We have an integrator who fits robots into one customer's test laboratory. They want a mobile manipulator from us: a six-axis arm with a gripper on a round battery-driven base, to carry samples between benches at night. They would take about 20 a year, and parts plus assembly should come in around €60,000 each.

It has to handle 2.5 kg, on top of the gripper and its sensing, anywhere it can reach, and grip things up to 30 mm wide. Standing against a 900 mm high bench, it should pick from 400 mm behind the front edge with the gripper pointing straight down. The aisles are tight. It must fit through an 800 mm doorway, set off in any direction from rest without turning first, and do 1 m/s. Their lift leaves us 260 kg. Floors are level, dry and indoors. Chargers on site are 48 V. Keep the total draw within 1500 W, and give them two hours between charges at 500 W average.

People work next to it. The base must notice obstacles all round, low down and near bench height, and stop when something touches it. If someone hits stop or the power goes, it must halt within 2 m from full speed without lifting a wheel, even with the arm out and loaded, and the arm must stay where it is. It may only start again when someone means it to. The integrator's tools fit a 50 mm face with four M5 holes on a 41 mm circle and a 12 mm centring hole. Two 5 mm data lines to the customer's computers stay plugged in. A technician should be able to change a battery or a drive motor on site without taking the arm off.

---

**From the bench to the arm's lengths**

1. The bench sets the reach. The fingertips lie 273 mm beyond the wrist centre, so with the tool pointing down on a 900 mm bench the wrist stands 302 mm below a shoulder at 1475 mm. To pick 400 mm in from a base of 312 mm radius, the two links must total √(712² + 302²) = 773 mm, with the elbow dead straight and no room to correct. I take 431.8 and 433.6 mm, 865 mm in all.

2. The shoulder is the critical axis. At full stretch with payload it needs an estimated 94 N m. An elbow motor at the elbow would add 2.6 kg × 9.81 × 0.432 = 11 N m. Both motors therefore lie in the rear of the upper arm, where each takes off about 1.9 N m. A 188 mm shaft with two jaw couplings carries the elbow's drive forward. The motor gives 0.26 × 8.25 = 2.15 N m at peak; the couplings are rated 12.5.

**Setting off sideways without tipping**

3. Two driven wheels with idle castors cannot start sideways. Three roller wheels can, but on a 216 mm radius their tipping edge lies only 108 mm from the centre. Four powered casters give 153 mm, less 20 mm of trail at worst. I choose four identical modules.

4. Each caster has a 110 mm wheel and two upright 300 W motors on a fixed housing. One turns the fork at 2.67:1. The other drives the wheel at 5.33:1 through gears on the steering axis, so steering is endless and no cable twists.
   - Speed: 1300°/s × 55 mm = 1.25 m/s along the wheel; 3600°/s × 20 mm = 1.26 m/s across it. The controller caps the base at 1 m/s, which eases braking by a fifth.
   - The amplifiers are preset to 45 N a wheel. That is 2.5 N m at the wheel, against 5.8 rated. Steering sees 0.9 N m from the trail and 1.2 from the drive gears, against 3 rated, before floor scrub.
   - 4 × 45 N / 213 kg = 0.85 m/s², or 0.75 if the robot weighs 236 kg without its load. Wheels should lift at about 1.3, an estimate still to be tested; 60 N a wheel would come to 1.13, too near it.

5. Weight goes low. The floor plate is 12.7 mm steel, about 20 kg. Shelves, posts and deck are aluminium to stay within the lift's limit. Four 12 V, 33 Ah lead-acid batteries stand just above the drive motors. Lithium would be lighter, but it costs more and this mass is useful where it is.

**What each arm axis needs and gets**

6. One servo type serves waist, shoulder and elbow, and a smaller one the wrist.

| Axis | Ratio | Needs, N m | Rated / peak, N m |
|---|---|---|---|
| Waist | 62.6 | no gravity load on a level floor | 47 / 98 |
| Shoulder | 107.9 | 94, estimate | 94 / 195 |
| Elbow | 53.6 | 35, estimate | 43 / 89 |
| Roll | 76.1 | 10.4 | 11 / 24 |
| Bend | 72.1 | 8.9 | 9.5 / 20 |
| Flange | 76.7 | 2.5 with a load 100 mm off centre | 10 / 21 |

   Load and tool put 7.6 on the wrist: 2.5 kg × 9.81 × 0.25 m = 6.1, plus about 1.5 for the tool. The coupled gears add half the flange's load to the bend, 7.6 + 1.3 = 8.9, and half the bend's and three quarters of the flange's to the roll, √(7.6² + 3.8²) + 1.9 = 10.4.

7. The first three axes run on 70 × 100 × 16 angular contact bearings. At the waist they stand 532 mm apart, so the shoulder's peak of 195 N m loads them with only 367 N.

8. Play in the last mesh would show at the gripper. Each idler of these axes runs in an eccentric cartridge; 12° of turn moves it 0.75 × sin 12° = 0.16 mm. The waist's is reached through a plugged hole with the arm standing.

9. The three wrist motors sit near the elbow axis, where their weight hardly loads it. Long shafts turn three nested members at the wrist. This keeps the wrist small but couples its axes: bending also turns the flange by half the angle, which the controller must cancel.

10. Waist, shoulder and elbow end on hardened pins and urethane. Roll and bend end on urethane too.

**Working beside people**

11. Two rings of 24 sonars look out at 120 and 758 mm. A laser scanner close behind one door sees about 170° through a slot. Pressure-sensitive edges on all door rims, and a switch behind each door, stop the base when touched.

12. Stopping needs no power. Dropped relays put each caster's two motors in series on one resistor; the wheel brakes while the fork trails freely. Spring brakes hold waist, shoulder and elbow. Only the start button restores the drives.

**Cables**

13. One harness climbs the waist axis and crosses shoulder and elbow on theirs, with a loose coil at the elbow. Base cables lie on an acetal tray under the deck. The arm cable's plug is angled toward its hole in the deck, and stays with its cable about 6 mm inside the deck's rim. From a straight plug the cable's loop would stand 47 mm outside the sensing edges.

**Making 20 a year**

- Foot, trunk, shoulder and both arm frames: sand-cast A356, then milled. Twenty a year do not repay die-casting tools, and the upper arm from solid would start as a 63 kg block. The shapes need draft, and bosses that feed from the heavy side. The parts are ordered in the T6 temper.
- Caster housings, forks, wrist bodies, motor mounts: 6061, turned or milled.
- Spur gears and most shafts: 42CrMo4, turned and hobbed. Pinions cut on their shafts: 16MnCr5, case-hardened and ground.
- Doors: 5052 sheet, laser-cut, rolled or folded, and welded. All three skins share one blank size.
- Floor plate, shelves, deck, covers: laser-cut.
- Waist column: S355 tube with turned ends welded on.
- Treads: TPU, moulded on their hubs.
- Bought: motors, bearings, lapped bevel sets, couplings, batteries, amplifiers, computer, sensors, gripper, chocks.

**Assembly and service**

1. Build four caster modules and screw them to the floor plate.
2. Add the lower posts and the battery shelf, then the next posts and the doors.
3. Add the electronics shelf, cable tray and deck.
4. Build the foot with its gears, then trunk, waist motor and column; set the waist mesh.
5. Add the upper arm with its motors, then the forearm with the finished wrist.
6. Bolt the arm to the deck with four M12 screws; add tool plate, force sensor and gripper.

For service, a drive motor is unscrewed through holes in the floor plate. Its shaft stands 48.5 mm in the housing and 51 mm is free above it, so it lifts clear and leaves by a door. Batteries slide out between the posts.

**Check against the brief**

- 2.5 kg anywhere: to be tested. The shoulder has no margin at full stretch; long holds there belong on the brake. Roll and bend have under a tenth. Work all three out from weighed parts, wrist brakes included; above 94 N m the shoulder needs a larger ratio or motor.
- 30 mm grip: met, 34 mm.
- Bench reach 400 mm: met, √(865² − 302²) − 312 = 499 mm.
- 800 mm doorway: met, 624 mm over the drum's edges at any heading, with the arm along the way. A straight plug on the arm cable would make it 671. The data lines must trail behind.
- Any direction from rest: to be tested. Floor scrub is in none of the steering sums, and the preset of 45 N leaves less to overcome it than 60 would.
- 1 m/s: just met. The motors give 1.25 m/s, and the controller caps it at 1.
- 260 kg: to be tested. The budget is 210.5 kg, but a piece-by-piece estimate gives 236, and two more scanners of 4.5 kg make it 245 before the wrist brakes; weigh the first one.
- 48 V: met, four 12 V batteries in series.
- 1500 W: to be tested. Drive 4 × 45 N × 1 m/s = 180, arm motors 720, electronics 360 make 1260 W before motor losses; at a fifth these add 180, which leaves only 60. The controller therefore rests the arm while the base drives. With the base at rest, the arm at its rated power takes 720 × 1.2 + 360 = 1224 W. But all six arm motors at peak torque and full speed would give about 1000 W, and 1000 × 1.2 + 360 = 1560 is too much: the controller must also cap their sum.
- Two hours at 500 W: to be tested. 48 V × 33 Ah = 1584 Wh nominal; lead-acid yields less at this rate.
- Obstacles all round: to be tested. The sonars ring the whole base, but the upper ring sits 142 mm below a 900 mm bench top and may miss a thin one; if it does, sonars must be added that look higher. The scanner's protective field covers one side only.
- Stop on touch: missed in places. The rims' edges leave a gap of about 34 mm by each door's hinge. The arm has no touch sensing. To close the gaps, each strip must run on over the next door's hinge with a loose end, as one fixed there would jam that door; how that end folds aside when the door opens, and still senses when pressed, has to be tried. More scanners must stop the arm before anyone comes within reach from any side; their room, their cost and how they tell a bench from a person need working out.
- Halt within 2 m: to be tested. The estimate is 1.5 m from 1.25 m/s, and 1.5 × 1 / 1.25 = 1.2 m from the capped speed. No wheel lifting: to be tested with the arm out and loaded, as the 1.3 m/s² at which wheels lift is only an estimate. The cap eases braking by a fifth, and the preset of 45 N keeps the drives to 0.85 m/s²; steering against floor scrub needs testing at that preset.
- Arm stays put: to be tested at waist, shoulder and elbow, where the shoulder's brake must hold 94/107.9 = 0.87 N m; missed at the wrist, which has no brakes and sinks slowly. Its motors need spring brakes of over 10.4 / 76.1 = 0.14 N m, as the roll's bears the most; their room and weight on the shoulder need working out.
- Deliberate restart: met; freeing the stop button starts nothing, only a new press on start does.
- Tool face: met, 50 mm with four M5 on 41 mm and a 12 mm hole.
- Data lines: met, two of 5 mm through grommets, though they limit how far the base can keep turning.
- Battery and motor change with the arm on: met; a motor rises 48.5 mm in 51, and a battery 132 mm wide passes 317 between posts.
- €60,000: not costed; parts and assembly must be priced before release. Sand castings, repeated motors and casters, sheet doors and lead-acid batteries serve it.

The base has no parking brake, so it must not be left on a slope. Chocks, not in the model yet, come with it for loading ramps.

**Open points**

- The model that follows doesn't have the strips' loose ends, the added scanners or the wrist brakes yet.
- All three hold up its release.

design.py (build123d, millimetres) builds the pieces and their assembly, and ends with product, the parts list, where each made piece names the folder of its shop programs. Its other words: bodies: what moves as one, the first standing still; joins: how the copies of a body hold; joints: a tree, each at 0 in the pose drawn; stops: copies that meet at the end of a range; couples: gears, screws, belts and cables; rolls: how it runs on the floor; cables: drawn only; order: each copy with the way it comes from, and how far; show: about six seconds of the product at work; along: threaded on before the wire is fixed; yearly: how many are made in a year; spec: the ratings, loads, sizes and flows of such a product; drives: what moves each axis; tools: tool points with their payload. Part 1 of 7:

FILE: design.py
import math
from collections import namedtuple

from build123d import *


Gear = namedtuple("Gear", "module count shift backlash", defaults=[0, 0.02])  # the backlash is taken off each tooth
Bevel = namedtuple("Bevel", "module count mate face shift", defaults=[0])
Bearing = namedtuple("Bearing", "bore outside width")
Key = namedtuple("Key", "width length seat top")  # seat and keyway are measured from the axis
Clip = namedtuple("Clip", "groove outside thick mouth")
Coupling = namedtuple("Coupling", "d length hub screw screw_at")  # each hub's length, and the size and seat of its clamp screw


def polar(radius, angle, centre=(0, 0)):
    return (centre[0] + radius * math.cos(math.radians(angle)), centre[1] + radius * math.sin(math.radians(angle)))


def circle_of(count, radius, start=0, centre=(0, 0)):
    return [polar(radius, start + 360 * k / count, centre) for k in range(count)]


def heading(start, end):
    return math.degrees(math.atan2(end[1] - start[1], end[0] - start[0]))


def centres(gear, mate):
    return gear.module * (gear.count + mate.count) / 2


# ---- Fits and fasteners
PRESS, PLAY, EDGE, DRAFT = 0.02, 0.04, 0.4, 1.2  # interference, running clearance, lead-in chamfer, casting draft
CAST_FILLET, BOND = 3, 0.06  # the gap that retaining compound fills
DRESSED = 0.3  # the break on the open edges of the floor plate, the electronics shelf and a door's skin, rims and bands, which are dressed by hand
TOOLING_D, TOOLING_SINK = 14, 4  # under its outer face lie the heads of the screws that hold a casting for milling
CASTER_BACKLASH, BEVEL_BACKLASH, CUT_PLAY = 0.06, 0.03, 0.6  # off a caster's spur tooth; off a lapped bevel tooth, in modules; round what stands in a laser-cut window
PITCH = {3: 0.5, 4: 0.7, 5: 0.8, 6: 1, 8: 1.25, 10: 1.5, 12: 1.75}
TAP_DRILL = {3: 2.5, 4: 3.3, 5: 4.2, 6: 5, 8: 6.8, 10: 8.5, 12: 10.2}
CLEAR = {3: 3.4, 4: 4.5, 5: 5.5, 6: 6.6, 8: 9, 10: 11, 12: 13.5}
HEAD = {3: 5.5, 4: 7, 5: 8.5, 6: 10, 8: 13, 10: 16, 12: 18}
IDLER_KEY, CASTER_KEY, WRIST_KEY = Key(4, 10, 3.5, 7.8), Key(3, 8, 2.7, 5.9), Key(2, 6, 2.3, 4.5)  # DIN 6885 in shafts of 12, 9 and 7
INPUT_KEY, MOTOR_KEY = Key(3, 12, 3.2, 6.4), Key(5, 40, 4, 9.3)  # DIN 6885 in shafts of 10 and 14
IDLER_CLIP, WRIST_CLIP, CLIP_PLAY, CLIP_LAND = Clip(9, 18.5, 1.1, 7.65), Clip(5, 11, 0.7, 4.1), 0.05, 1.5  # DIN 6799
DOWEL_D, DOWEL_L, LOCATOR_D, LOCATOR_L, WASHER = 6, 16, 5, 14, (6.4, 12, 1.6)
DIAMOND_SHANK, DIAMOND_LAND, DIAMOND_PLAY = 7, 1, 0.03  # a diamond pin takes up 0.09 each way in the distance between two holes
# End stops: hardened pins and 95 Shore A urethane, sized for an overrun at full speed and peak torque with the arm out and loaded
STOP_PIN_D, STOP_PIN_L, BUMPER_D, BUMPER_L, STOP_BOSS_R = 16, 36, 50, 18, 18  # at the waist 10 J give 5.5 kN: 130 MPa in the pin and in its seat
SHOULDER_PIN_L, SHOULDER_BUMPER_L = 25, 9  # 4 J give 7 kN: 90 MPa in the pin, 160 in its seat
ELBOW_PIN_D, ELBOW_PIN_L, ELBOW_BUFFER_D, ELBOW_BUFFER_L = 10, 35, 20, 35  # 6 J give 4.1 kN: 500 MPa in the pin, 22 on the buffer
STOP_SEAT_D, STOP_HOLE_D, ELBOW_HOLE_D = STOP_PIN_D - 0.03, STOP_PIN_D + 0.03, ELBOW_PIN_D + 0.1  # the pins are pressed into the castings, and bonded in the hardened gears
BUMPER_GRIP, ROLL_BUMPER_GRIP = 0.5, 0.2  # the urethane's interference on its pin or in its socket, 3 %
B696, B6800, B6900, B6901, B6201 = Bearing(6, 15, 5), Bearing(10, 19, 5), Bearing(10, 22, 6), Bearing(12, 24, 6), Bearing(12, 32, 10)
B6802, B6804, B61808, B71914, B61918 = Bearing(15, 24, 5), Bearing(20, 32, 7), Bearing(40, 52, 7), Bearing(70, 100, 16), Bearing(90, 125, 18)
B6803, B6301, B6000 = Bearing(17, 26, 5), Bearing(12, 37, 12), Bearing(10, 26, 8)

# ---- Casters: z from the floor, on the steering axis
CASTERS, CASTER_R = 4, 215.9
WHEEL_D, TREAD_W, TREAD_ROUND, TRAIL = 110, 20, 6, 20
AXLE_Z = WHEEL_D / 2
RIM_D, RIM_W, RIB_D, RIB_W = 95, 18, 99, 8  # the rib keys the tread to the hub
HUB_FROM, HUB_TO, HUB_SEAT_D, HUB_BOSS_D = -16, 14, 30, 31  # along the axle
HUB_SCREWS, HUB_SCREW_SINK = circle_of(3, 19.5), 2
AXLE_HALF, AXLE_HEAD_D = 45, 15
SLIT_W, PINCH_AT, PINCH_SEAT, PINCH_THREAD = 1, (33, TRAIL + 10), AXLE_Z - 4, 13  # one leg is slit and pinches the axle
FORK_D, FORK_NOSE_R, FORK_LEGS, FORK_ROOF, TREAD_GAP, TREAD_ROOF = 108, 13, (-41.5, 22), 101, 26, 114
RING_Z, HOUSING_TOP, HOUSING_R, GEAR_ROOM_D, GEAR_ROOM_TOP = 120, 188, 70, 106, 176
FORK_TOP = RING_Z + B61918.width
CASTER_GEAR, CASTER_PINION, TRANSFER_GEAR, GEAR_W = *(Gear(1, count, 0, CASTER_BACKLASH) for count in (96, 36, 33)), 10
WHEEL_BEVEL, WHEEL_PINION = Bevel(1.25, 40, 20, 8), Bevel(1.25, 20, 40, 8)
SHAFT_AT = (-math.sqrt(centres(TRANSFER_GEAR, TRANSFER_GEAR) ** 2 - TRAIL**2), TRAIL)
SHAFT_SEAT_D, SHAFT_BEARING_Z, PINION_HUB_Z, PINION_KEY_Z, BEVEL_HUB_D = 9, 104, 94, 88, 20
RING_SCREWS, RING_WASHER = [polar(68, a) for a in (68, 200, 290)], (5.3, 15, 1.2)
STEER_GEAR_TOP, STEER_PINION_Z, TRANSFER_Z, DRIVE_GEAR_Z = 149, 139.5, 151.5, 163
STEER_SCREWS = [polar(34, a) for a in (30, 215, 305)]
IDLER_D, IDLER_COLLAR_D, IDLER_TOP, CLUSTER_SEAT_D, BUSH_D, BUSH_L = 12, 15, 176.5, 28, 14, 25
STEER_ANGLE, DRIVE_ANGLE, CORNER_R = 82, 190, 14  # motor places, from the outward direction
STEER_AT, DRIVE_AT = (polar(centres(CASTER_GEAR, CASTER_PINION), a) for a in (STEER_ANGLE, DRIVE_ANGLE))
MOTOR_D, MOTOR_L, MOTOR_PILOT_D, MOTOR_SHAFT_D, MOTOR_FLAT, ENCODER_D, ENCODER_L = 100, 115, 42, 14, 6, 60, 16
MOTOR_SCREWS = [polar(40, a) for a in (-90, 0, 90)]
PINION_HUB_D, MOTOR_SCREW_GRIP, MOTOR_KEY_Z = 26, 25, (STEER_PINION_Z + DRIVE_GEAR_Z) / 2 + GEAR_W
STANDOFFS, STANDOFF_D = circle_of(3, 88, 60), 16
HOMING_ANGLE, HOMING_R, MAGNET_Z, MAGNET_HOLE_D = (STEER_ANGLE + DRIVE_ANGLE) / 2, 76, 111, 6.1

# ---- Drum
PLATE_T, SHELF_T, POST_L, POST_AF, POST_THREAD_L = 12.7, 6.35, 210, 31.75, 24
LOWER_POST_L, SERVICE_HOLE_D = 270, 12  # a caster motor lifts out under the battery shelf, and a key reaches its screws through the floor
FLOOR_TOP, FLOOR_R, WHEEL_HOLE_D, WHEEL_HOLE_FLAT, SHELF_R = 100, 294, 146, 68.5, 280
POSTS = circle_of(4, 250, 45)
TIERS = [FLOOR_TOP] + [FLOOR_TOP + LOWER_POST_L + SHELF_T + k * (POST_L + SHELF_T) for k in range(2)]
DECK_Z = TIERS[2] + POST_L + PLATE_T
DRUM_R, SKIN_R, SKIN_T, DOORS, DOOR_GAP = 308, 299, 1.9, 3, 0.3  # the gap in degrees, at each edge
DOOR_HALF = 180 / DOORS - DOOR_GAP
RIM_T, RIM_INNER_R, BAND_H, BAND_R, BAND_T, BAND_BEND_R = 4.76, 288, 72, 305, 1.52, 2
PIVOT_D, PIVOT_L, PIVOT_THREAD_L, DOOR_PIN_L = 6, 10, 9.5, 24  # a door stands on a shoulder screw, and a pin in the deck guides it
DOOR_SHIMS, DOOR_SHIM, DOOR_HEAD_GAP = 2, (6.2, 12, 1), 4  # with 0 to 4 shims under it a door is set to clear the floor plate by 3; the gap at its head takes what welding leaves
SENSING_EDGE, SENSING_FROM, TAIL_ANGLE, TAIL_SLOT = (4, 6), -54, -37.5, (24, 3)  # a pressure-sensitive strip on each rim; its tail goes in through a slot
BAND_Z = (FLOOR_TOP - PLATE_T - PIVOT_L + DOOR_SHIMS * DOOR_SHIM[2] + RIM_T, DECK_Z - PLATE_T - DOOR_HEAD_GAP - RIM_T - BAND_H)
SKIN_Z = BAND_Z[0] + BAND_H + RIM_T
SKIN_H = BAND_Z[1] - RIM_T - SKIN_Z
FACETS = 24
FACET = 360 / FACETS
SONAR_ANGLES = [FACET * (k + 0.5) - 180 / DOORS for k in range(FACETS // DOORS)]
SONAR_D, RANGER_AT, RANGER_W, RANGER_H = 38, 26, 7, 16
PIVOT_R, PIVOT_ANGLE, PIVOT_RELIEF, DOOR_SWING = 298, -57.9, (5.5, 18), 96
PIVOT_AT = polar(PIVOT_R, PIVOT_ANGLE)
LATCH_ANGLE, LATCH_Z, LATCH_THREAD, LATCH_GRIP, CAM, CAM_SLOT = 52, TIERS[1] + 18, 16, 26, (16, 27, 4), (-12, 24)  # the cam drops into a slot in the battery shelf
LATCH_BEZEL, DOOR_GIVE = (20, 3), 2  # the cam's slot lets a door give inward, onto its switch
DOOR_SWITCH, DOOR_SWITCH_R, DOOR_SWITCH_SCREWS, SWITCH_NOSE_D, SWITCH_SQUEEZE = (28, 12, 14), 276, [(-10, 0), (-1, 0)], 8, 0.5
WINDOW_ANGLE, WINDOW_HALF, WINDOW_Z, WINDOW_H = 13.5, 20, 631, 74  # from the front door's middle
SLOT_HALF, SLOT_Z, SLOT_H = 42, 464, 28
TETHER_ANGLE, TETHER_Z, TETHER_D, GROMMET_D, ARM_CABLE_D, ARM_GROMMET_D = 25, 528, 5, 16, 12, 22
HANDLE_Y, HANDLE_W, HANDLE_H, HANDLE_BAR, HANDLE_LEG, HANDLE_FOOT, HANDLE_T, HANDLE_SCREW = -270, 116, 53, 20, 10, 95, 19.05, 82
STOP_AT, STOP_D, STOP_H, STOP_THREAD, RELEASE_AT = (260, -20), 40, 43, 22, (0, 250)
BUTTON_NOTCH, BUTTON_PANEL_T, BUTTON_ROOM_D = (3.2, 13), 4.7, 50  # IEC 60947-5-1: a hole of 22.3 with its notch, in a panel of 6 at most
ARM_CABLE_AT, TETHER_AT, DECK_HOLE_D = (-235, 125), (130, 225), 280
BATTERY, BATTERY_ROW = (132, 197, 165), 122.5  # group U1 at its largest
BATTERY_BAY = [size + CUT_PLAY for size in BATTERY[:2]]
CLAMP_PLATE, CLAMP_STUDS, STUD_L, CHIMNEY, TRIM_T = (230, 130), [(-102, 0), (67, 0)], 205, (130, 44), 1.5
CHIMNEY_AT, TERMINALS, TERMINAL_H, FUSE = (-17.5, 0), [(-40, 60), (40, 60)], 10, (22, 60, 12)
BATTERIES = [(CHIMNEY_AT[0] + x * BATTERY_BAY[0] / 2, y * BATTERY_ROW) for y in (-1, 1) for x in (-1, 1)]
TRAY, TRAY_T, TRAY_SCREWS = (280, 454), 4.76, [(-140, 0), (105, 0)]
SCANNER_AT, SCANNER_R, SCANNER_H, SCANNER_SCREWS = (207, 0), 77, 200, [(-30, -86), (-30, 86)]
COMPUTER_AT, COMPUTER = (-165, 0), (140, 260, 120)
AMPLIFIERS, AMPLIFIER = [(175, y) for y in (-96, -32, 32, 96)], (130, 48, 110)
CONVERTER_AT, CONVERTER = (-70, 200), (130, 70, 45)
CONTACTOR_AT, CONTACTOR, BASE_JUNCTION_AT = (20, 110), (96, 50, 70), (-62, 100)
FUSE_BLOCK_AT, FUSE_BLOCK, ISOLATOR_AT, ISOLATOR = (20, 56), (110, 40, 36), (52, 164), (56, 44, 50)
SONAR_SUPPLY_AT, SONAR_SUPPLY, EDGE_RELAY_AT, EDGE_RELAY = (0, -47), (110, 36, 40), (122, -165), (40, 52, 60)
EAR, EAR_W, EAR_T = 12, 24, 3  # the lugs by which a unit is screwed down
COMPUTER_SOCKETS, AMPLIFIER_SOCKETS = [(x, y) for x in (50, 20) for y in range(-100, 101, 25)], [(x, 0) for x in range(-54, 55, 18)] + [(0, 16)]
CONVERTER_SOCKETS, CONTACTOR_SOCKETS = [(x, 0) for x in (-45, -15, 15, 45)], [(x, 0) for x in (-30, 0, 30)]
FUSE_SOCKETS, ISOLATOR_SOCKETS, SOCKET_H = [(x, y) for x in range(-45, 46, 18) for y in (-10, 10)], [(x, -13) for x in (-18, 18)], 6
SONAR_SOCKETS, RELAY_SOCKETS = [(x, 0) for x in range(-45, 46, 18)], [(x, y) for y in (-16, 0, 16) for x in (-10, 10)][:5]
BOARD_AT, BOARD, BOARD_T, BOARD_LIFT, STANDOFF_HOLE_D = (10, -120), (140, 100), 1.6, 16, 4.2
BOARD_HOLES = [(x * (BOARD[0] / 2 - 5), y * (BOARD[1] / 2 - 5)) for x in (-1, 1) for y in (-1, 1)]
BOARD_PLUGS = [(x, y) for y in (41, -41) for x in (-46, -17, 13, 42)]  # supply, contactor, arm, brake release; computer, stop button, start button, amplifiers
BOARD_PLUGS += [(22, -26), (48, -26)]  # edge relay, scanner
RACEWAY_ENDS, RACEWAY_HALF, RACEWAY_R, RACEWAY_T, RACEWAY_LIFT = (-172, 280), 137, 275, 6, 150  # the tray on which the base's cables lie
RACEWAY_POSTS, RACEWAY_POST_AF = [(x, y) for x in (-86, 92) for y in (-128, 128)] + [(256, 0)], 8
RACEWAY_WINDOWS = [(-157, -112, -101, 112), (-81, -23, 41, 23), (-82, 35, 80, 123), (-57, -91, 64, -36)]  # over the computer, the chimney, the fuses and the stop board
RACEWAY_WINDOWS += [(106, y - 14, 240, y + 24) for _, y in AMPLIFIERS]
TIE, TIE_SLOT, TIE_ROWS = (4.8, 1.2, 43.5, 35), (7, 4.5), [((-91, -2), 5), ((93, 8), 5), ((75, -27), 2)]  # width, thickness, the loop's span and height; each row's middle and its slots
TIES = [(-91, 70), (93, 80), (75, -27)]  # the other leads are tied to the free slots and to the bars between the windows
PANEL_R, PANEL_W, PANEL_H, PANEL_T, PANEL_FOOT, PANEL_BEND_R = 268, 200, 90, 1.9, 32, 2
PANEL_ANGLE = 2 * 360 / DOORS + WINDOW_ANGLE
PANEL_SCREWS = [(-70, 22), (70, 22)]
DISPLAY_AT, DISPLAY, DISPLAY_SCREW = (-8, 56), (74, 24), 44
SOCKETS, SOCKET, SOCKET_WINDOW, SOCKET_SCREW = [(x, 20) for x in (-68, 0, 68)], (38.4, 8.2), (42.5, 11.4), 23.5  # D-sub, IEC 60807-3 shell size 3
SWITCHES, SWITCH_THREAD = [(-78, 54), (72, 56)], 16

# ---- Arm axes
SHOULDER_H, UPPER_L, FORE_L, ELBOW_OFFSET, SIDE_OFFSET, FLANGE_Z = 660, 431.8, 433.1, 20.3, 150.1, 56.25
SHOULDER_Z = DECK_Z + SHOULDER_H
WAIST_RANGE, SHOULDER_RANGE, ELBOW_RANGE, ROLL_RANGE, BEND_RANGE = (-70, 250), (-223, 43), (-52, 232), (-110, 170), (-100, 100)

# ---- Waist: z from the deck
FOOT_R, FOOT_H, FOOT_FLOOR, FOOT_POCKET_R, LUG_R, LUGS = 185, 26, 8, 163, 22, circle_of(4, 200, 45)
SKIRT_R, SKIRT_TOP, CONE_TOP, TRUNK_R, TRUNK_TOP, TRUNK_WALL = 178, 50, 92, 80, 580, 5.5
RIB_R, RIB_T, GUSSET_R, GUSSET_TOP = 98, 11, 152, 128
TRUNK_SCREWS, TRUNK_DOWELS = [polar(171, a) for a in (-120, -60, 0, 60, 120)], [polar(171, a) for a in (-90, 90)]
FOOT_TOOLING = circle_of(4, 140, 45)
CASE_END, CASE_HALF, CASE_CORNER, CASE_TOP, CASE_WALL, CASE_CEILING, HUMP_R = -237, 62, 16, 112, 6, 103, 59
PLUG_Z, PLUG_HOLE_D, PLUG_FLANGE, PLUG_PITCH = 58, 38, 51, 39.7  # circular connector, shell size 24
PLUG_OUTLET, PLUG_OUTLET_D = (54, 34), 18  # the angled plug's outlet: its axis from the gear case's face, and its end to the side
PLUG_SCREWS = [(x * PLUG_PITCH / 2, y * PLUG_PITCH / 2) for x in (-1, 1) for y in (-1, 1)]
SIGHT_AT, SIGHT = (-110, 82), (36, 12)  # the slot through which the waist's gears are greased
WAIST_BULL, WAIST_PINION, WAIST_WHEEL, WAIST_INPUT = Gear(1.5, 161, -0.3), Gear(1.5, 14, 0.3), Gear(1, 98, -0.3), Gear(1, 18, 0.3)  # 62.61 : 1
WAIST_MOTOR_R = 165
WAIST_MOTOR_AT, _far, _near = (-WAIST_MOTOR_R, 0), centres(WAIST_BULL, WAIST_PINION), centres(WAIST_WHEEL, WAIST_INPUT)
WAIST_IDLER_AT = polar(_far, 180 + math.degrees(math.acos((WAIST_MOTOR_R**2 + _far**2 - _near**2) / (2 * WAIST_MOTOR_R * _far))))
MAIN_BOSS_R, MAIN_LIP_D, MAIN_COLLAR_D, CABLE_BORE = 58, 88, 78, 40  # at each main bearing
# Each idler runs in an eccentric cartridge. With the joint built, a drift turns it until the last mesh has 0.01 of play, and it is screwed tight.
# It moves its idler by 0.16 each way: across the line to the waist's motor, and along the axis of a bevel pinion, which is slid after it on its key
Cartridge = namedtuple("Cartridge", "d length inner outer screws")  # under its flange; the bearings at that end and at the other; its screws' angles
WAIST_CARTRIDGE, IDLER_CARTRIDGE, SHOULDER_CARTRIDGE = Cartridge(40, 32, B6201, B6201, (192, 244)), Cartridge(40, 32, B6201, B6201, (120, 172)), Cartridge(44, 44, B6201, B6301, (65, 245))
ECCENTRIC, CARTRIDGE_BORE, CARTRIDGE_WALL, CARTRIDGE_RIM, CARTRIDGE_T, CARTRIDGE_SLOT_W, CARTRIDGE_TURN = 0.75, 26, 5, 10, 4, 4.763, 12
CARTRIDGE_LIP, DRIFT_D, DRIFT_ANGLE, ACCESS_D, ACCESS_R = 2, 3, 26, 32, 22.5  # the drift's hole lies so far past the first screw; the plugged hole in the gear case's roof
WAIST_BOSS_TOP, WAIST_STOP_R, WAIST_STOP_ANGLE, WAIST_STOP_TOP = 34, 95, 90, 21
BOSS_TOP, LOW_BEARING_Z, BULL_Z, BULL_W, WAIST_WHEEL_Z, COLUMN_SCREW_Z = 38, 19, 40, 18, 84, 33
CABLE_SLOT_ANGLE, CABLE_SLOT, CABLE_SLOT_W, CABLE_SLOT_H = 155, (36, 124), 16, 14
HARNESS_D, HARNESS_LIFT, HARNESS_UNDER, SLOT_LINER, FOOT_RUN = 9, 6.5, 5.5, (51, 60), (-150, 36)  # over a clamp's foot; under the foot's boss; where it reaches the floor
WAIST_WHEEL_W, WAIST_HUB, WAIST_WINDOW_D, WHEEL_WINDOW_D, PULLER_HOLES = 12, (19, 27), 60, 22, circle_of(2, 102, 30)
WAIST_WHEEL_WINDOW_D, WAIST_WHEEL_WINDOW_R = 34, 27.5  # the cartridge's screws are reached through them
WAIST_KEY_Z = WAIST_WHEEL_Z + (WAIST_WHEEL_W + 1) / 2
COLUMN_D, COLUMN_WALL, COLUMN_FROM, COLUMN_TO, COLUMN_FOOT_Z, COLUMN_BORE = 63.5, 3, 78, 531, 52, 30
COLUMN_SCREWS, NECK_SCREWS, NECK_PILOT_D = circle_of(6, 23.5, 30), circle_of(6, 44, 30), 60
HEAD_FLANGE_D, HEAD_FLANGE_Z, TOP_BEARING_Z = 108, 569, 551
SERVO_D, SERVO_L, SERVO_PILOT_D, SERVO_SHAFT_D, SERVO_SHAFT_L, SERVO_FLAT = 80, 165, 40, 10, 30, 4.5
SERVO_SCREWS, SERVO_REAR_SCREWS = circle_of(4, 31, 45), circle_of(2, 25, 90)
SERVO_LEAD_AT, SERVO_OUTLET_Z, SERVO_OUTLET, SERVO_LEAD_D, LEAD_HOLE_D, INPUT_KEY_AT = (0, 45.5), 125, (16, 10, 20), 6, 8, 9  # the key's middle from the shaft's end
ADAPTER_Z, ADAPTER_D, ADAPTER_T, ADAPTER_PILOT_D, ADAPTER_SCREWS = 109, 102, 5, 78, circle_of(3, 46, 60)
CAN_D, CAN_WALL, CAN_TOP, LID_T, LID_SKIRT = 107.95, 2, 284, 3, 8
CAN_FOOT, CAN_SEAT_D = ADAPTER_Z + 2, 112  # the can stands free in a spot face

# ---- Shoulder: x from the waist axis
BARREL_R, BARREL_FROM, BARREL_TO, BARREL_WALL, NECK_TOP_R, NECK_FLOOR = 70, -107, 170, 7, 68, 18
NECK_Z = TRUNK_TOP + 1 - SHOULDER_H
CAP_T, CAP_PILOT_D, CAP_SCREWS = 3, 118, circle_of(3, 64.5, 90)
SHOULDER_BULL, ELBOW_BULL, ARM_PINION = Gear(1.25, 160, -0.4), Gear(1.25, 118, -0.4), Gear(1.25, 12, 0.4)
SHOULDER_BEVEL, SHOULDER_INPUT = Bevel(1.25, 89, 11, 10, -0.4), Bevel(1.25, 11, 89, 10, 0.4)  # 107.9 : 1 in all
ELBOW_BEVEL, ELBOW_INPUT = Bevel(1.25, 60, 11, 8, -0.4), Bevel(1.25, 11, 60, 8, 0.4)  # 53.6 : 1 in all
SHOULDER_BULL_W, SHOULDER_BULL_SCREWS, SHOULDER_BEARING_X, SHOULDER_STOP_R, SHOULDER_STOP_ANGLE = 16, circle_of(6, 60), 135, 72, 250
SHOULDER_STOP_AT, SHOULDER_WINDOWS = polar(SHOULDER_STOP_R, SHOULDER_STOP_ANGLE), circle_of(12, 83, SHOULDER_STOP_ANGLE)[1:]
SPINDLE_SCREWS, RETAINER_SCREWS, RETAINER_T, PILOT_DEPTH = circle_of(6, 28.5, 30), circle_of(3, 28.5), 6, 2
SPINDLE_DOWEL = [(28.5, 0)]  # the pilot centres the spindle, and one diamond pin clocks it
PRELOAD_T, BUSH_BORE, BUSH_FLANGE_D, BUSH_FLANGE_T = 0.46, 36, 44, 1.5  # the shim is chosen at assembly to set the preload
GUARD_R, GUARD_INNER_R, GUARD_H, GUARD_WALL, GUARD_STEP_R, GUARD_STEP_H, GUARD_BUMP_R = 115, 104, 32, 4, 84, 6, 26
GUARD_SCREWS, GUARD_PINION_D, GUARD_BORE = circle_of(3, (GUARD_R + GUARD_INNER_R) / 2, 110), 47, 2 * BARREL_R + 3

# ---- Upper arm: x to the rear, y up, z out from its inner face
UPPER_X, UPPER_W, COVER_T, UPPER_WALL = 196, 105, 1.9, 5
HUB_FLOOR_T, HUB_FLOOR, HUB_FLOOR_RAMP = 9, (-135, 120), 20  # the floor is thicker from wall to wall where it hangs on the shoulder spindle
FEED_TAPER = 2.5  # the bosses of the cover screws thicken toward the back, from which the casting is fed
REAR_R, UPPER_HALF, UPPER_KINK, ELBOW_R, COVER_INSET = 215, 150, -35, 88, 5.5
ELBOW_AT = (-UPPER_L, 0)
SHOULDER_IDLER_AT = polar(centres(SHOULDER_BULL, ARM_PINION), 155)
SERVO_Y, SERVO_Z, SERVO_X = SHOULDER_IDLER_AT[1], 62, -8
ELBOW_IDLER_AT = (-UPPER_L + math.sqrt(centres(ELBOW_BULL, ARM_PINION) ** 2 - SERVO_Y**2), -SERVO_Y)
PAD_Z, UPPER_BOSS_TOP, ELBOW_BULL_Z, ELBOW_BULL_W, ELBOW_WINDOW_D = 17, 36, 45, 14, 26
ELBOW_PILOT_Z, ELBOW_WEB_Z, ELBOW_DISH_D, ELBOW_ROOM_D, ELBOW_STOP_R = 39, 49, 134, 156, 65.5
KEEPER_T, KEEPER_R, KEEPER_SCREW_R = 4.76, 59, 54
ELBOW_BUFFER_R, ELBOW_BUFFER_Z, BUFFER_BACK_R, RAW_PAD_Z = 70, 8, 23, 19  # each buffer stands in a socket, and leans on the web between the two bosses; the bosses that no cutter reaches stay as cast
BULKHEAD_T, BULKHEAD_HALF, BULKHEAD_TOP, BULKHEAD_NOTCH, BULKHEAD_SCREW, BULKHEAD_FOOT, FOOT_T = 12, 86, 100, (42, 13), 96, 206, 10
BLOCK_X, BLOCK_L, BLOCK_W, BLOCK_STEM, BLOCK_FOOT, BLOCK_SCREW, BLOCK_LIP_D = -300, 30, 32, 22, 56, 21, 22
INPUT_HUB_D, INPUT_HUB_L, INPUT_BORE_L = 18, 22, 18
ELBOW_COUPLING, LONG_SHAFT_D, PINION_SHAFT_TAIL = Coupling(30, 35, 11, 4, (10, 4)), 9.525, BLOCK_L + 18  # servo jaw coupling, size 14
COUPLING_GAP = ELBOW_COUPLING.length - 2 * ELBOW_COUPLING.hub  # each shaft fills its hub, and leaves this room to the jaws and their insert
ELBOW_SHAFT_ENDS = (SERVO_X - SERVO_SHAFT_L - COUPLING_GAP, BLOCK_X + PINION_SHAFT_TAIL + COUPLING_GAP)
UPPER_JUNCTION_AT, JUNCTION, CLAMP_AT, ELBOW_CABLE_D = (-185, 30), (30, 44, 22), (-214, 30), 6.5
HARNESS_CLAMP_AT, CLAMP_SCREW = (-98, 0), (0, 11)
COIL_R, COIL_Z, COIL_PITCH, COIL_QUARTERS = 28, 97, 8, 10  # the harness's loop over the elbow

# ---- Forearm: x toward the shoulder, y along it, z across; its shafts and the wrist: z from the wrist centre
FORE_W, FORE_WALL, FORE_HALF, FORE_KINK, FORE_END, FORE_PAD_Z = 88, 3.5, 73, -80, -123, 32
NOSE_FROM, NOSE_TO, NOSE_WEB, NOSE_SOCKET, NOSE_SOCKET_X, NOSE_CORNER_R = -192, -64, (-152, -122), (88, 80), -4, 10
NOSE_WALL, NOSE_FLOOR, NOSE_LAND, NOSE_BOSS_R, NOSE_POCKET_R, ROLL_BOSS_TOP = 3, 4, 10, 14, 7.5, -107.5
SEAM_Y, SPIGOT_L, SPIGOT_WALL = FORE_L + NOSE_FROM, 13, 7
NOSE_SCREW_Y, NOSE_SCREW_Z = SEAM_Y + 7, (-22, 0, 22)
FORE_JUNCTION_AT, GLAND_Y, GLAND_D, TOOL_LEAD_AT, TOOL_LEAD_D = (0, -92), 150, 12, (-30, -4), 5
WRIST_INPUT, WRIST_WHEEL = Gear(0.4, 12, 0.4), Gear(0.4, 92, -0.4)
ROLL_GEAR, ROLL_PINION = Gear(0.5, 139, -0.3), Gear(0.5, 14, 0.3)  # 76.1 : 1 in all
BEND_GEAR, BEND_PINION = Gear(0.5, 127), Gear(0.5, 27)  # 72.1 : 1 in all
SPIN_GEAR, SPIN_PINION = Gear(0.5, 90, 0.05), Gear(0.5, 18, -0.05)  # 76.7 : 1 in all
WRIST_PAIRS = [(ROLL_GEAR, ROLL_PINION), (BEND_GEAR, BEND_PINION), (SPIN_GEAR, SPIN_PINION)]
WRIST_SHAFTS = [polar(centres(*pair), a) for pair, a in zip(WRIST_PAIRS, (299, 239, 132))]
WRIST_MOTOR_ANGLES = (133, 270, 15)
WRIST_MOTORS = [polar(centres(WRIST_WHEEL, WRIST_INPUT), a, at) for a, at in zip(WRIST_MOTOR_ANGLES, WRIST_SHAFTS)]
SMALL_D, SMALL_L, SMALL_PILOT_D, SMALL_SCREWS = 38, 96, 16, circle_of(2, 13, 90)
FORE_PLATE_Z, FORE_PLATE_T, FORE_PLATE_Y, FORE_PLATE_SCREWS = -397, 9, (-72, 43), (-58, 22)
WRIST_WHEEL_Z, WRIST_WHEEL_W, ROD_D, ROD_SEAT_D = -385, 6, 7.938, 7
ROD_COUPLING, SHIM_T = Coupling(20, 24, 8, 3, (7.2, 3)), 0.5
ROD_GAP = ROD_COUPLING.length - 2 * ROD_COUPLING.hub  # rod and pinion shaft each fill a hub, and leave this room to the jaws and their insert
ROLL_GEAR_Z, ROLL_GEAR_W, BEND_GEAR_Z, SPIN_GEAR_Z, WRIST_GEAR_W = -96, 10, -106, -116, 7
MOUNT_TOP, MOUNT_SLEEVE_D, MOUNT_BOTTOM, MOUNT_SCREWS = -46, 73, -84, [(y, -74) for y in (-6, 6)]
MOUNT_FACE_D, MOUNT_POCKET_DEPTH = FORE_W + 1, 5  # outside that face the mount's corners fall at 45 degrees: the tool plate passes them at any roll, with the bend's buffer squeezed
ROLL_BEARING_Z, ROLL_SCREWS, TUBE_BEARING_Z = (MOUNT_BOTTOM, -55), circle_of(8, 16, 22.5), (-86, -47)
SPACER_SCREW_Z, SPACER_GROOVE_D, SPACER_BORE, GEAR_WINDOWS, GEAR_WINDOW_D = -72, 50.2, 46, circle_of(6, 20), 17
ROLL_WINDOWS, ROLL_WINDOW_D, MOUNT_POCKETS, MOUNT_POCKET_D = circle_of(14, 27), 10, circle_of(4, 46, 45), 17
ROLL_STOP_R, ROLL_PIN_D, ROLL_PIN_L, ROLL_PIN_IN, ROLL_BUMPER_D, ROLL_BUMPER_L, ROLL_GROOVE = 34, 6, 12, 6, 10, 5, (11.113, 6.5)
CHEEK_R, CHEEK_IN, CHEEK_OUT, CHEEK_FOOT, YOKE_FLOOR = 38, 34.5, 41.5, 32, -37.5
CHEEK_CAP_D, CHEEK_CAP_SCREWS, CAP_SPIGOT_D = 72, circle_of(3, 27, -90), 28
CHEEK_SLOT_W = 11  # the cross shaft's ends come down it, and the cap closes it
BEND_BEVEL, BEND_INPUT, SECTOR_HALF, SECTOR_RING = Bevel(1.5, 40, 20, 6), Bevel(1.5, 20, 40, 6), 108, (47, 61)
# The flange's last 2 : 1 lies behind the bend axis, so bending turns the flange by a half; a flatter crown would strike the spindle
# The mitres' flanks bear 1330 MPa at the rated 10 N m and 1930 at the brief peak, under the 1500 and 2400 of case-hardened steel
MITRE, FLANGE_BEVEL, FLANGE_INPUT = Bevel(1.25, 18, 18, 5), Bevel(1.25, 34, 17, 6, -0.3), Bevel(1.25, 17, 34, 6, 0.3)
MITRE_HUB_D, CROSS_FLATS, CROWN_Z, FLANGE_FLATS, SPINDLE_COLLAR = 14, 10, 15.5, 12, (11.5, 1.5)
SPIDER_R, SPIDER_W, SPIDER_FOOT, PILOT_D, PILOT_END, CROSS_SPACER_D, CROSS_PLAY = 8, 10, 9, 6.5, 5.3, 13, 0.03  # the block on the cross shaft in which the spindle's tip runs
CARRIER_D, CARRIER_FLANGE, CARRIER_LIP_D, BEND_LIP_D, CROSS_DROP = 36, (39, 2), 23.5, 20, 4.9  # the built cross shaft passes so far under its place
END_PLAY, RING_SHIM_T = 0.01, 0.3  # at each face of the spindle's thrust washers; the shims at outer rings. All are chosen at assembly
TUBE_SEAT_D, TUBE_BORE, TUBE_TOP, SPINDLE_D, SPIN_BEVEL_BACK, SPINDLE_BUSH = 14, 8.5, -26.3, 8, 15, (10, 6)
TUBE_FLATS, SPINDLE_FLATS, BEND_HUB_Z, TUBE_NECK_D, TUBE_NECK = 13, 7, 32.5, 11.4, (-38, -34.5)  # the hexagons that drive the wrist gears
BODY_R, BODY_OUT, BODY_IN, BODY_HEAD_W, BODY_ROOF, BODY_EAVES, BODY_TOP = 35, 34, 27, 44, 19, (18.5, 22.5), 48
BEND_SCREWS, FLANGE_BEARING_Z = [polar(27, a) for a in range(-180, 1, 45)], (BODY_ROOF + 2, BODY_TOP - B6804.width)
BODY_POCKET_X, BODY_POCKET, BODY_WINDOWS, BODY_WINDOW_D = 25.5, (12, 27, 26), [polar(27, a) for a in range(-180, 1, 45)], 10
BODY_CAP_T, BODY_CAP_SCREWS = 1.52, [(x, y) for x in (-22, 22) for y in (-18, 18)]
SHROUD_T, SHROUD_W, SHROUD_TOP, SHROUD_BEND_R, SHROUD_SCREWS = 1.52, 2 * BODY_OUT - 0.4, 46, 4.5, [(-14.5, 40), (14.5, 40)]
SHROUD_FROM, SHROUD_TO, SHROUD_SLOT_FROM, SHROUD_SLOT_W = 48, 179.5, 63, 11.9  # in degrees from the tool; no finger passes the slot
BODY_LIP_D, BUFFER_D, BUFFER_H, BUFFER_STEM = 27, 8, 7.5, (4, 5)
_bend = math.radians(BEND_RANGE[1])
BUFFER_Y = (BODY_HEAD_W / 2 + SHROUD_T + (YOKE_FLOOR + BUFFER_H) * math.sin(_bend)) / math.cos(_bend) - BUFFER_D / 2  # where the bend body's head lands
FLANGE_D, FLANGE_T, FLANGE_PILOT_D, FLANGE_SCREWS = 50, 6, 12, circle_of(4, 20.5, 45)

# ---- Tool: z from the wrist centre
TOOL_FOOT_D, TOOL_FOOT_T, TOOL_PLATE_D, TOOL_PLATE_Z, SENSOR_Z, SENSOR_D, SENSOR_TOP = 70, 3, 86, 69, 77, 90, 99
TOOL_BORE, TOOL_RECESS_D, TOOL_WEB_T = 30, 65, 3
SENSOR_SCREWS, GRIPPER_SCREWS = circle_of(4, 37, 45), circle_of(4, 15, 45)
GRIPPER_D, GRIPPER_HEAD, GRIPPER_HEAD_Z, GRIPPER_TOP = 54, (75, 36), 171, 205
JAW, JAW_X, JAW_STROKE, RACK, FINGER_L, FINGER_T = (20, 16, 14), 27, 17, (44, 5), 60, 6.5
FINGER_PAD = (2, 16, 45)
JAW_PINION, JAW_PINION_SHAFT = Gear(0.5, 14), (5, 12)
JAW_PITCH_R = JAW_PINION.module * JAW_PINION.count / 2


# ======== Features that many pieces share

UPWARD, DOWNWARD = (Align.CENTER, Align.CENTER, Align.MIN), (Align.CENTER, Align.CENTER, Align.MAX)
CENTRE = [(0, 0)]


def top(z):
    """A face that looks up, at height z."""
    return [Pos(0, 0, z), Location()]


def underside(z):
    """A face that looks down, at height z; x and y stay those of the piece."""
    return [Pos(0, 0, z), Rot(180, 0, 0)]


def side(plane):
    """A face that looks along the plane's normal."""
    return [plane.location, Location()]


def far_side(x):
    """A face that looks along -x, across from a keyway."""
    return side(Plane(origin=(-x, 0, 0), x_dir=(0, -1, 0), z_dir=(-1, 0, 0)))


def on(face, points):
    return [face[0] * Pos(*point) * face[1] for point in points]


def holes(face, points, d, depth):
    with Locations(*on(face, points)):
        Cylinder(d / 2, depth, align=DOWNWARD, mode=Mode.SUBTRACT)


def seats(face, points, d, depth):
    """Bores that fit, each with a lead-in."""
    holes(face, points, d, depth)
    with Locations(*on(face, points)):
        Cone(d / 2 - EDGE, d / 2 + EDGE, 2 * EDGE, align=DOWNWARD, mode=Mode.SUBTRACT)


def housed(bearing):
    """The bore that grips a bearing's outer ring, N7."""
    return bearing.outside - PRESS / 2


def tapped(face, points, size, depth):
    holes(face, points, size, depth)
    holes(face, points, TAP_DRILL[size], depth + 3 * PITCH[size])


def counterbored(face, points, size, depth, sink):
    holes(face, points, CLEAR[size], depth)
    holes(face, points, HEAD[size] + 1, sink)


def tooling_seats(points, depth):
    """Drilled from a casting's outer face, at z = 0."""
    holes(underside(0), points, CLEAR[6], depth)
    holes(underside(0), points, TOOLING_D, TOOLING_SINK)
    with Locations(*on(top(TOOLING_SINK), points)):
        Cone(TOOLING_D / 2, 0, 0.3 * TOOLING_D, align=UPWARD, mode=Mode.SUBTRACT)


def countersunk(face, points, size, depth):
    """For ISO 10642 heads, 2.24 x the size across."""
    holes(face, points, CLEAR[size], depth)
    with Locations(*[place * Pos(0, 0, 0.8) for place in on(face, points)]):
        Cone(0.6 * size - 0.3, 1.12 * size + 0.8, 0.52 * size + 1.1, align=DOWNWARD, mode=Mode.SUBTRACT)


def outline(points, plane=Plane.XY):
    with BuildSketch(plane) as sketch:
        with BuildLine():
            Polyline(*points, close=True)
        make_face()
    return sketch.sketch


def turned(start, outside, inside=(), edge=EDGE):
    """Half section of a turned piece along z. outside, inside: (diameter, where it ends), step by step from start. Outer corners are chamfered."""
    def stairs(steps):
        return [(d / 2, z) for (d, end), begin in zip(steps, [start, *(s[1] for s in steps)]) for z in (begin, end)]

    corners = stairs(outside) + stairs(inside or [(0, outside[-1][1])])[::-1]
    points = []
    for before, here, after in zip(corners[-1:] + corners, corners, corners[1:] + corners[:1]):
        a, b = Vector(before) - Vector(here), Vector(after) - Vector(here)
        cut = min(edge, 0.4 * a.length, 0.4 * b.length)
        outer = a.cross(b).Z < 0 and here[0] > 0 and cut >= 0.15
        points += [tuple(Vector(here) + v.normalized() * cut)[:2] for v in (a, b)] if outer else [here]
    return outline(points, Plane.XZ)


def belt(circles, plane=Plane.XY):
    """The outline that a belt takes round circles (x, y, radius), given anticlockwise."""
    ways = [heading(a, b) - 90 + math.degrees(math.asin((a[2] - b[2]) / math.dist(a[:2], b[:2]))) for a, b in zip(circles, circles[1:] + circles[:1])]
    with BuildSketch(plane) as sketch:
        with BuildLine():
            for here, after, way_in, way_out in zip(circles, circles[1:] + circles[:1], ways[-1:] + ways, ways):
                CenterArc(here[:2], here[2], way_in, (way_out - way_in) % 360)
                Line(polar(here[2], way_out, here), polar(after[2], way_out, after))
        make_face()
    return sketch.sketch


def sector(inner, outer, half, start=0):
    with BuildSketch() as sketch:
        with BuildLine():
            CenterArc((0, 0), inner, start - half, 2 * half)
            CenterArc((0, 0), outer, start - half, 2 * half)
            for a in (start - half, start + half):
                Line(polar(inner, a), polar(outer, a))
        make_face()
    return sketch.sketch


def half_tooth(module, count, shift, radius, backlash):
    """Half the angle, in degrees, that a 20 degree involute tooth spans at a radius."""
    pressure, pitch = math.radians(20), module * count / 2
    roll = math.acos(min(1, pitch * math.cos(pressure) / radius))
    thick = module * (math.pi / 2 + 2 * shift * math.tan(pressure)) - backlash
    return math.degrees(thick / (2 * pitch) + math.tan(pressure) - pressure - math.tan(roll) + roll)


def root_d(gear):
    return gear.module * (gear.count - 2.5 + 2 * gear.shift)

def teeth(gear, z, hole=0):
    """A spur gear's section at height z, with a tooth on +x."""
    root, base = root_d(gear) / 2, gear.module * gear.count / 2 * math.cos(math.radians(20))
    tip, foot = root + 2.25 * gear.module, base if base > root + 0.1 else root
    step, edges = 360 / gear.count, []
    for k in range(gear.count):
        def at(radius, flank, tooth=k):
            return polar(radius, tooth * step + flank * half_tooth(*gear[:3], radius, gear.backlash))

        for flank in (-1, 1):
            edges.append(Edge.make_three_point_arc(at(foot, flank), at(0.6 * foot + 0.4 * tip, flank), at(tip, flank)))
            if foot > root:
                edges.append(Edge.make_line(at(root, flank), at(foot, flank)))
        edges += [Edge.make_three_point_arc(at(tip, -1), at(tip, 0), at(tip, 1)), Edge.make_line(at(root, 1), at(root, -1, k + 1))]
    with BuildSketch(Plane.XY.offset(z)) as sketch:
        add(Face(Wire(edges)))
        if hole:
            Circle(hole / 2, mode=Mode.SUBTRACT)
    return sketch.sketch


def cone_point(bevel, height, inner=False):
    """(radius, distance from the apex) of a point on a bevel gear's back or front cone, so many modules above the pitch cone."""
    cone, reach = math.atan2(bevel.count, bevel.mate), bevel.module * math.hypot(bevel.count, bevel.mate) / 2
    scale, rise = 1 - inner * bevel.face / reach, bevel.module * height
    return (scale * (reach * math.sin(cone) + rise * math.cos(cone)), scale * (reach * math.cos(cone) - rise * math.sin(cone)))


def bevel_front(bevel):
    return cone_point(bevel, bevel.shift - 1.5, True)[1]


def bevel_gear(bevel, bore, back):
    """A straight bevel gear with its apex at the origin and a tooth on +x. back: (diameter, end) steps behind the teeth."""
    cone, tip, root = math.atan2(bevel.count, bevel.mate), 1 + bevel.shift, bevel.shift - 1.25
    points = [(bore / 2, bevel_front(bevel)), cone_point(bevel, root - 0.25, True), cone_point(bevel, tip, True), cone_point(bevel, tip), cone_point(bevel, root - 0.25)]
    for d, end in back:
        points += [(d / 2, points[-1][1]), (d / 2, end)]
    virtual, along = bevel.count / math.cos(cone), Vector(math.sin(cone), 0, math.cos(cone))
    gap = []
    for height in (root, root + 0.7, root + 1.25, root + 1.75, tip, tip + 0.3):
        spread = 180 / virtual - half_tooth(bevel.module, virtual, bevel.shift, bevel.module * (virtual / 2 + min(height, tip)), BEVEL_BACKLASH * bevel.module)
        radius, z = cone_point(bevel, height)
        gap = [Vector(*polar(radius, -spread / math.cos(cone)), z), *gap, Vector(*polar(radius, spread / math.cos(cone)), z)]
    reach = math.hypot(*cone_point(bevel, 0))
    ends = [Face(Wire.make_polygon([p * (far / p.dot(along)) for p in gap])) for far in (reach - bevel.face - 0.5, reach + 0.3)]
    with BuildPart() as part:
        revolve(outline([*points, (bore / 2, points[-1][1])], Plane.XZ), Axis.Z)
        cutter = loft(ends, ruled=True, mode=Mode.PRIVATE)
        with PolarLocations(0, bevel.count, 180 / bevel.count):
            add(cutter, mode=Mode.SUBTRACT)
    return part.part


def keyway(key, start, end):
    with Locations((key.top / 2, 0, start)):
        Box(key.top, key.width, end - start, align=UPWARD, mode=Mode.SUBTRACT)


def keyseat_plan(key, z):
    with BuildSketch(Plane.YZ.offset(key.seat)) as seat:
        with Locations((0, z)):
            SlotOverall(key.length, key.width, rotation=90)
    return seat.sketch


def keyseat(key, z):
    extrude(keyseat_plan(key, z), key.width, mode=Mode.SUBTRACT)


def far_keyseat(key, z):
    """On -x, across from a set screw's flat."""
    extrude(Rot(0, 0, 180) * keyseat_plan(key, z), key.width, mode=Mode.SUBTRACT)


def stop_pins(radius, low, high):
    """The two pins that a bumper meets at the ends of its way, which runs from one angle to the other."""
    touch = 2 * math.degrees(math.asin((STOP_PIN_D + BUMPER_D) / 4 / radius))
    return [polar(radius, low - touch), polar(radius, high + touch)]


def hexagon(across, z, turn=0):
    with BuildSketch(Plane.XY.offset(z)) as sketch:
        RegularPolygon(across / 2, 6, major_radius=False, rotation=turn)
    return sketch.sketch


def hexagon_bore(across, start, end, turn=0):
    extrude(hexagon(across, start, turn), end - start, dir=(0, 0, 1), mode=Mode.SUBTRACT)


def hexagon_seat(across, start, end):
    """Six flats on a shaft, tight in a bore of that size."""
    with BuildSketch(Plane.XY.offset(start)) as waste:
        Circle(across)
        RegularPolygon((across + PRESS) / 2, 6, major_radius=False, mode=Mode.SUBTRACT)
    extrude(waste.sketch, end - start, dir=(0, 0, 1), mode=Mode.SUBTRACT)


def clip_head(clip, d, z):
    """The steps that end a shaft above z: a clip's groove, and the land behind it."""
    return [(clip.groove, z + clip.thick + CLIP_PLAY), (d - 0.2, z + clip.thick + CLIP_PLAY + CLIP_LAND)]


def clip_tail(clip, d, z):
    """The same below z: where the shaft starts, and its first steps."""
    return z - clip.thick - CLIP_PLAY - CLIP_LAND, [(d - 0.2, z - clip.thick - CLIP_PLAY), (clip.groove, z)]


def flat(depth, start, end):
    with Locations((depth + 5, 0, start)):
        Box(10, 20, end - start, align=UPWARD, mode=Mode.SUBTRACT)


def boss(at, radius, start, end):
    """A cast boss that narrows toward its end."""
    with Locations(Pos(*at, start) * Rot(180 * (end < start), 0, 0)):
        Cone(radius + abs(end - start) * math.tan(math.radians(2)), radius, abs(end - start), align=UPWARD)


def floor_of(part, z):
    """A piece's largest flat face at that height."""
    return part.faces().filter_by(Plane.XY).filter_by(lambda face: abs(face.center().Z - z) < 0.01).sort_by(SortBy.AREA)[-1]


def roots(face):
    """Where bosses and pads rise from a floor."""
    return [edge for wire in face.inner_wires() for edge in wire.edges()]


# ======== Standard parts


def make_screw(standard, size, length):
    with BuildPart() as part:
        Cylinder(size / 2, length, align=DOWNWARD)
        if standard == "ISO4762":
            Cylinder(HEAD[size] / 2, size, align=UPWARD)
        elif standard == "ISO7380":
            Cone(0.95 * size, 0.5 * size, 0.55 * size, align=UPWARD)
        elif standard == "ISO10642":
            Cone(size / 2, 1.12 * size, 0.62 * size, align=DOWNWARD)
        if standard != "ROD":
            with BuildSketch(Plane.XY.offset(part.part.bounding_box().max.Z)):
                RegularPolygon((0.26 if standard == "ISO4026" else 0.33) * size, 6, major_radius=False)
            extrude(amount=-0.4 * size, mode=Mode.SUBTRACT)
    return part.part


def make_sleeve(bore, outside, length):
    with BuildPart() as part:
        Cylinder(outside / 2, length, align=UPWARD)
        if bore:
            holes(top(length), CENTRE, bore, length)
    return part.part


def make_nut(size, across, height):
    with BuildPart() as part:
        with BuildSketch():
            RegularPolygon(across / 2, 6, major_radius=False)
            Circle(size / 2, mode=Mode.SUBTRACT)
        extrude(amount=height)
    return part.part


def race_d(bearing):
    return bearing.bore + 0.32 * (bearing.outside - bearing.bore)


def make_inner_ring(bearing):
    return make_sleeve(bearing.bore, race_d(bearing), bearing.width)


def make_outer_ring(bearing):
    return make_sleeve(race_d(bearing) + 0.5, bearing.outside, bearing.width)


def make_key(key):
    with BuildPart() as part:
        extrude(keyseat_plan(key, 0), key.width)
    return part.part


def make_diamond_pin(d, length):
    """Its shank is a press fit in a reamed hole. Its head bears on two lands, and is relieved along x, where the round dowel or the pilot lies."""
    with BuildPart() as part:
        Cylinder((d + PRESS) / 2, DIAMOND_SHANK, align=UPWARD)
        half = [(DIAMOND_LAND / 2, -d / 2), (0.4 * d, 0), (DIAMOND_LAND / 2, d / 2)]
        with BuildSketch(Plane.XY.offset(DIAMOND_SHANK)):
            Circle((d - DIAMOND_PLAY) / 2)
            Polygon(*half, *[(-x, -y) for x, y in half], align=None, mode=Mode.INTERSECT)
        extrude(amount=length - DIAMOND_SHANK)
    return part.part


def make_clip(clip):
    """An E-clip, open toward +x."""
    with BuildPart() as part:
        add(make_sleeve(clip.groove, clip.outside, clip.thick))
        Box(clip.outside, clip.mouth, clip.thick, align=(Align.MIN, Align.CENTER, Align.MIN), mode=Mode.SUBTRACT)
    return part.part


def clamp_seat(size, z):
    """Where the head of a coupling's clamp screw bears."""
    return side(Plane(origin=(*size.screw_at, z), x_dir=(1, 0, 0), z_dir=(0, 1, 0)))


def clamp_slit(size, z):
    with Locations((0, 0, z)):
        Box(size.d, 1, size.hub + 0.2, align=(Align.MIN, Align.CENTER, Align.CENTER), mode=Mode.SUBTRACT)
    with Locations(*on(clamp_seat(size, z), CENTRE)):
        Cylinder((HEAD[size.screw] + 0.5) / 2, 12, align=UPWARD, mode=Mode.SUBTRACT)
    holes(clamp_seat(size, z), CENTRE, CLEAR[size.screw], size.screw_at[1])
    holes(clamp_seat(size, z), CENTRE, size.screw, 18)


def clamps(size):
    return (size.hub / 2, size.length - size.hub / 2)


def make_coupling(size, first, second):
    """A flexible coupling, with a slit hub at each end."""
    with BuildPart() as part:
        outside = [(size.d, size.hub), (size.d - 2, size.length - size.hub), (size.d, size.length)]
        revolve(turned(0, outside, [(first, size.length / 2), (second, size.length)]), Axis.Z)
        for z in clamps(size):
            clamp_slit(size, z)
    return part.part


def motor_shell(d, length, pilot, shaft):
    """A motor's case behind its flange at z = 0, with the room for armature and end-play shims."""
    revolve(turned(-2.5, [(pilot - PLAY, 0), (d, length)]), Axis.Z)
    holes(underside(-2.5), CENTRE, shaft + 0.1, 15)
    holes(underside(6), CENTRE, shaft + 5, 2)
    holes(underside(12), CENTRE, d / 2 + 1, length / 2 + 1)


def armature(d, length, shaft, end):
    revolve(turned(end, [(shaft, 12.5), (d / 2, 12.5 + length / 2)]), Axis.Z)


def unit_screws(size):
    """The holes in a boxed unit's two lugs, at its ends."""
    reach = max(size[:2]) / 2 + EAR / 2
    return [(s * reach, 0) if size[0] > size[1] else (0, s * reach) for s in (-1, 1)]


def make_unit(size, fins=0, sockets=()):
    """A boxed electrical unit, screwed down from above, with cooling grooves and its sockets on top."""
    with BuildPart() as part:
        Box(*size, align=UPWARD)
        chamfer(part.edges().filter_by(Axis.Z), 2)
        if fins:
            with Locations(*[(0, y * size[1] / 2, size[2] / 2) for y in (-1, 1)]), GridLocations(size[0] / (fins + 1), 0, fins, 1):
                Box(4, 10, 0.8 * size[2], mode=Mode.SUBTRACT)
        if sockets:
            with Locations(*on(top(size[2]), sockets)):
                Box(12, 12, SOCKET_H, align=UPWARD)
        with Locations(*unit_screws(size)):
            Box(*(EAR, EAR_W)[:: 1 if size[0] > size[1] else -1], EAR_T, align=UPWARD)
        holes(top(EAR_T), unit_screws(size), CLEAR[4], EAR_T)
    return part.part


def make_isolator():
    with BuildPart() as part:
        add(make_unit(ISOLATOR, 0, ISOLATOR_SOCKETS))
        with Locations((0, 8, ISOLATOR[2])):
            Cylinder(11, 6, align=UPWARD)
            Box(36, 8, 18, align=UPWARD)
    return part.part


# ======== Caster module


def housing_screws():
    return [tuple((Pos(*at) * Rot(0, 0, a) * Pos(*p)).position)[:2] for at, a in ((STEER_AT, STEER_ANGLE), (DRIVE_AT, DRIVE_ANGLE)) for p in MOTOR_SCREWS]


def make_caster_housing():
    with BuildPart() as part:
        corners = [(*STANDOFFS[2], CORNER_R), (0, 0, HOUSING_R), (*STEER_AT, MOTOR_D / 2), (*DRIVE_AT, MOTOR_D / 2)]
        extrude(belt(corners, Plane.XY.offset(RING_Z)), HOUSING_TOP - RING_Z, dir=(0, 0, 1))
        below = underside(RING_Z)
        seats(below, CENTRE, housed(B61918), B61918.width)
        holes(below, CENTRE, GEAR_ROOM_D, GEAR_ROOM_TOP - RING_Z)
        seats(underside(GEAR_ROOM_TOP), CENTRE, housed(B6900), IDLER_TOP + B6900.width - GEAR_ROOM_TOP)
        holes(top(HOUSING_TOP), CENTRE, 17, HOUSING_TOP - IDLER_TOP)
        seats(top(HOUSING_TOP), [STEER_AT, DRIVE_AT], MOTOR_PILOT_D, HOUSING_TOP - FORK_TOP + 1)
        counterbored(below, housing_screws(), 5, HOUSING_TOP - RING_Z, HOUSING_TOP - RING_Z - MOTOR_SCREW_GRIP)
        tapped(below, STANDOFFS, 8, 16)
        tapped(below, RING_SCREWS, 5, 11)
        tapped(below, [polar(HOMING_R, HOMING_ANGLE)], 3, 8)
    return part.part


def fork_blank():
    return turned(AXLE_Z - FORK_NOSE_R, [(FORK_D, RING_Z - 3), (B61918.bore + 10, RING_Z), (B61918.bore, FORK_TOP)])
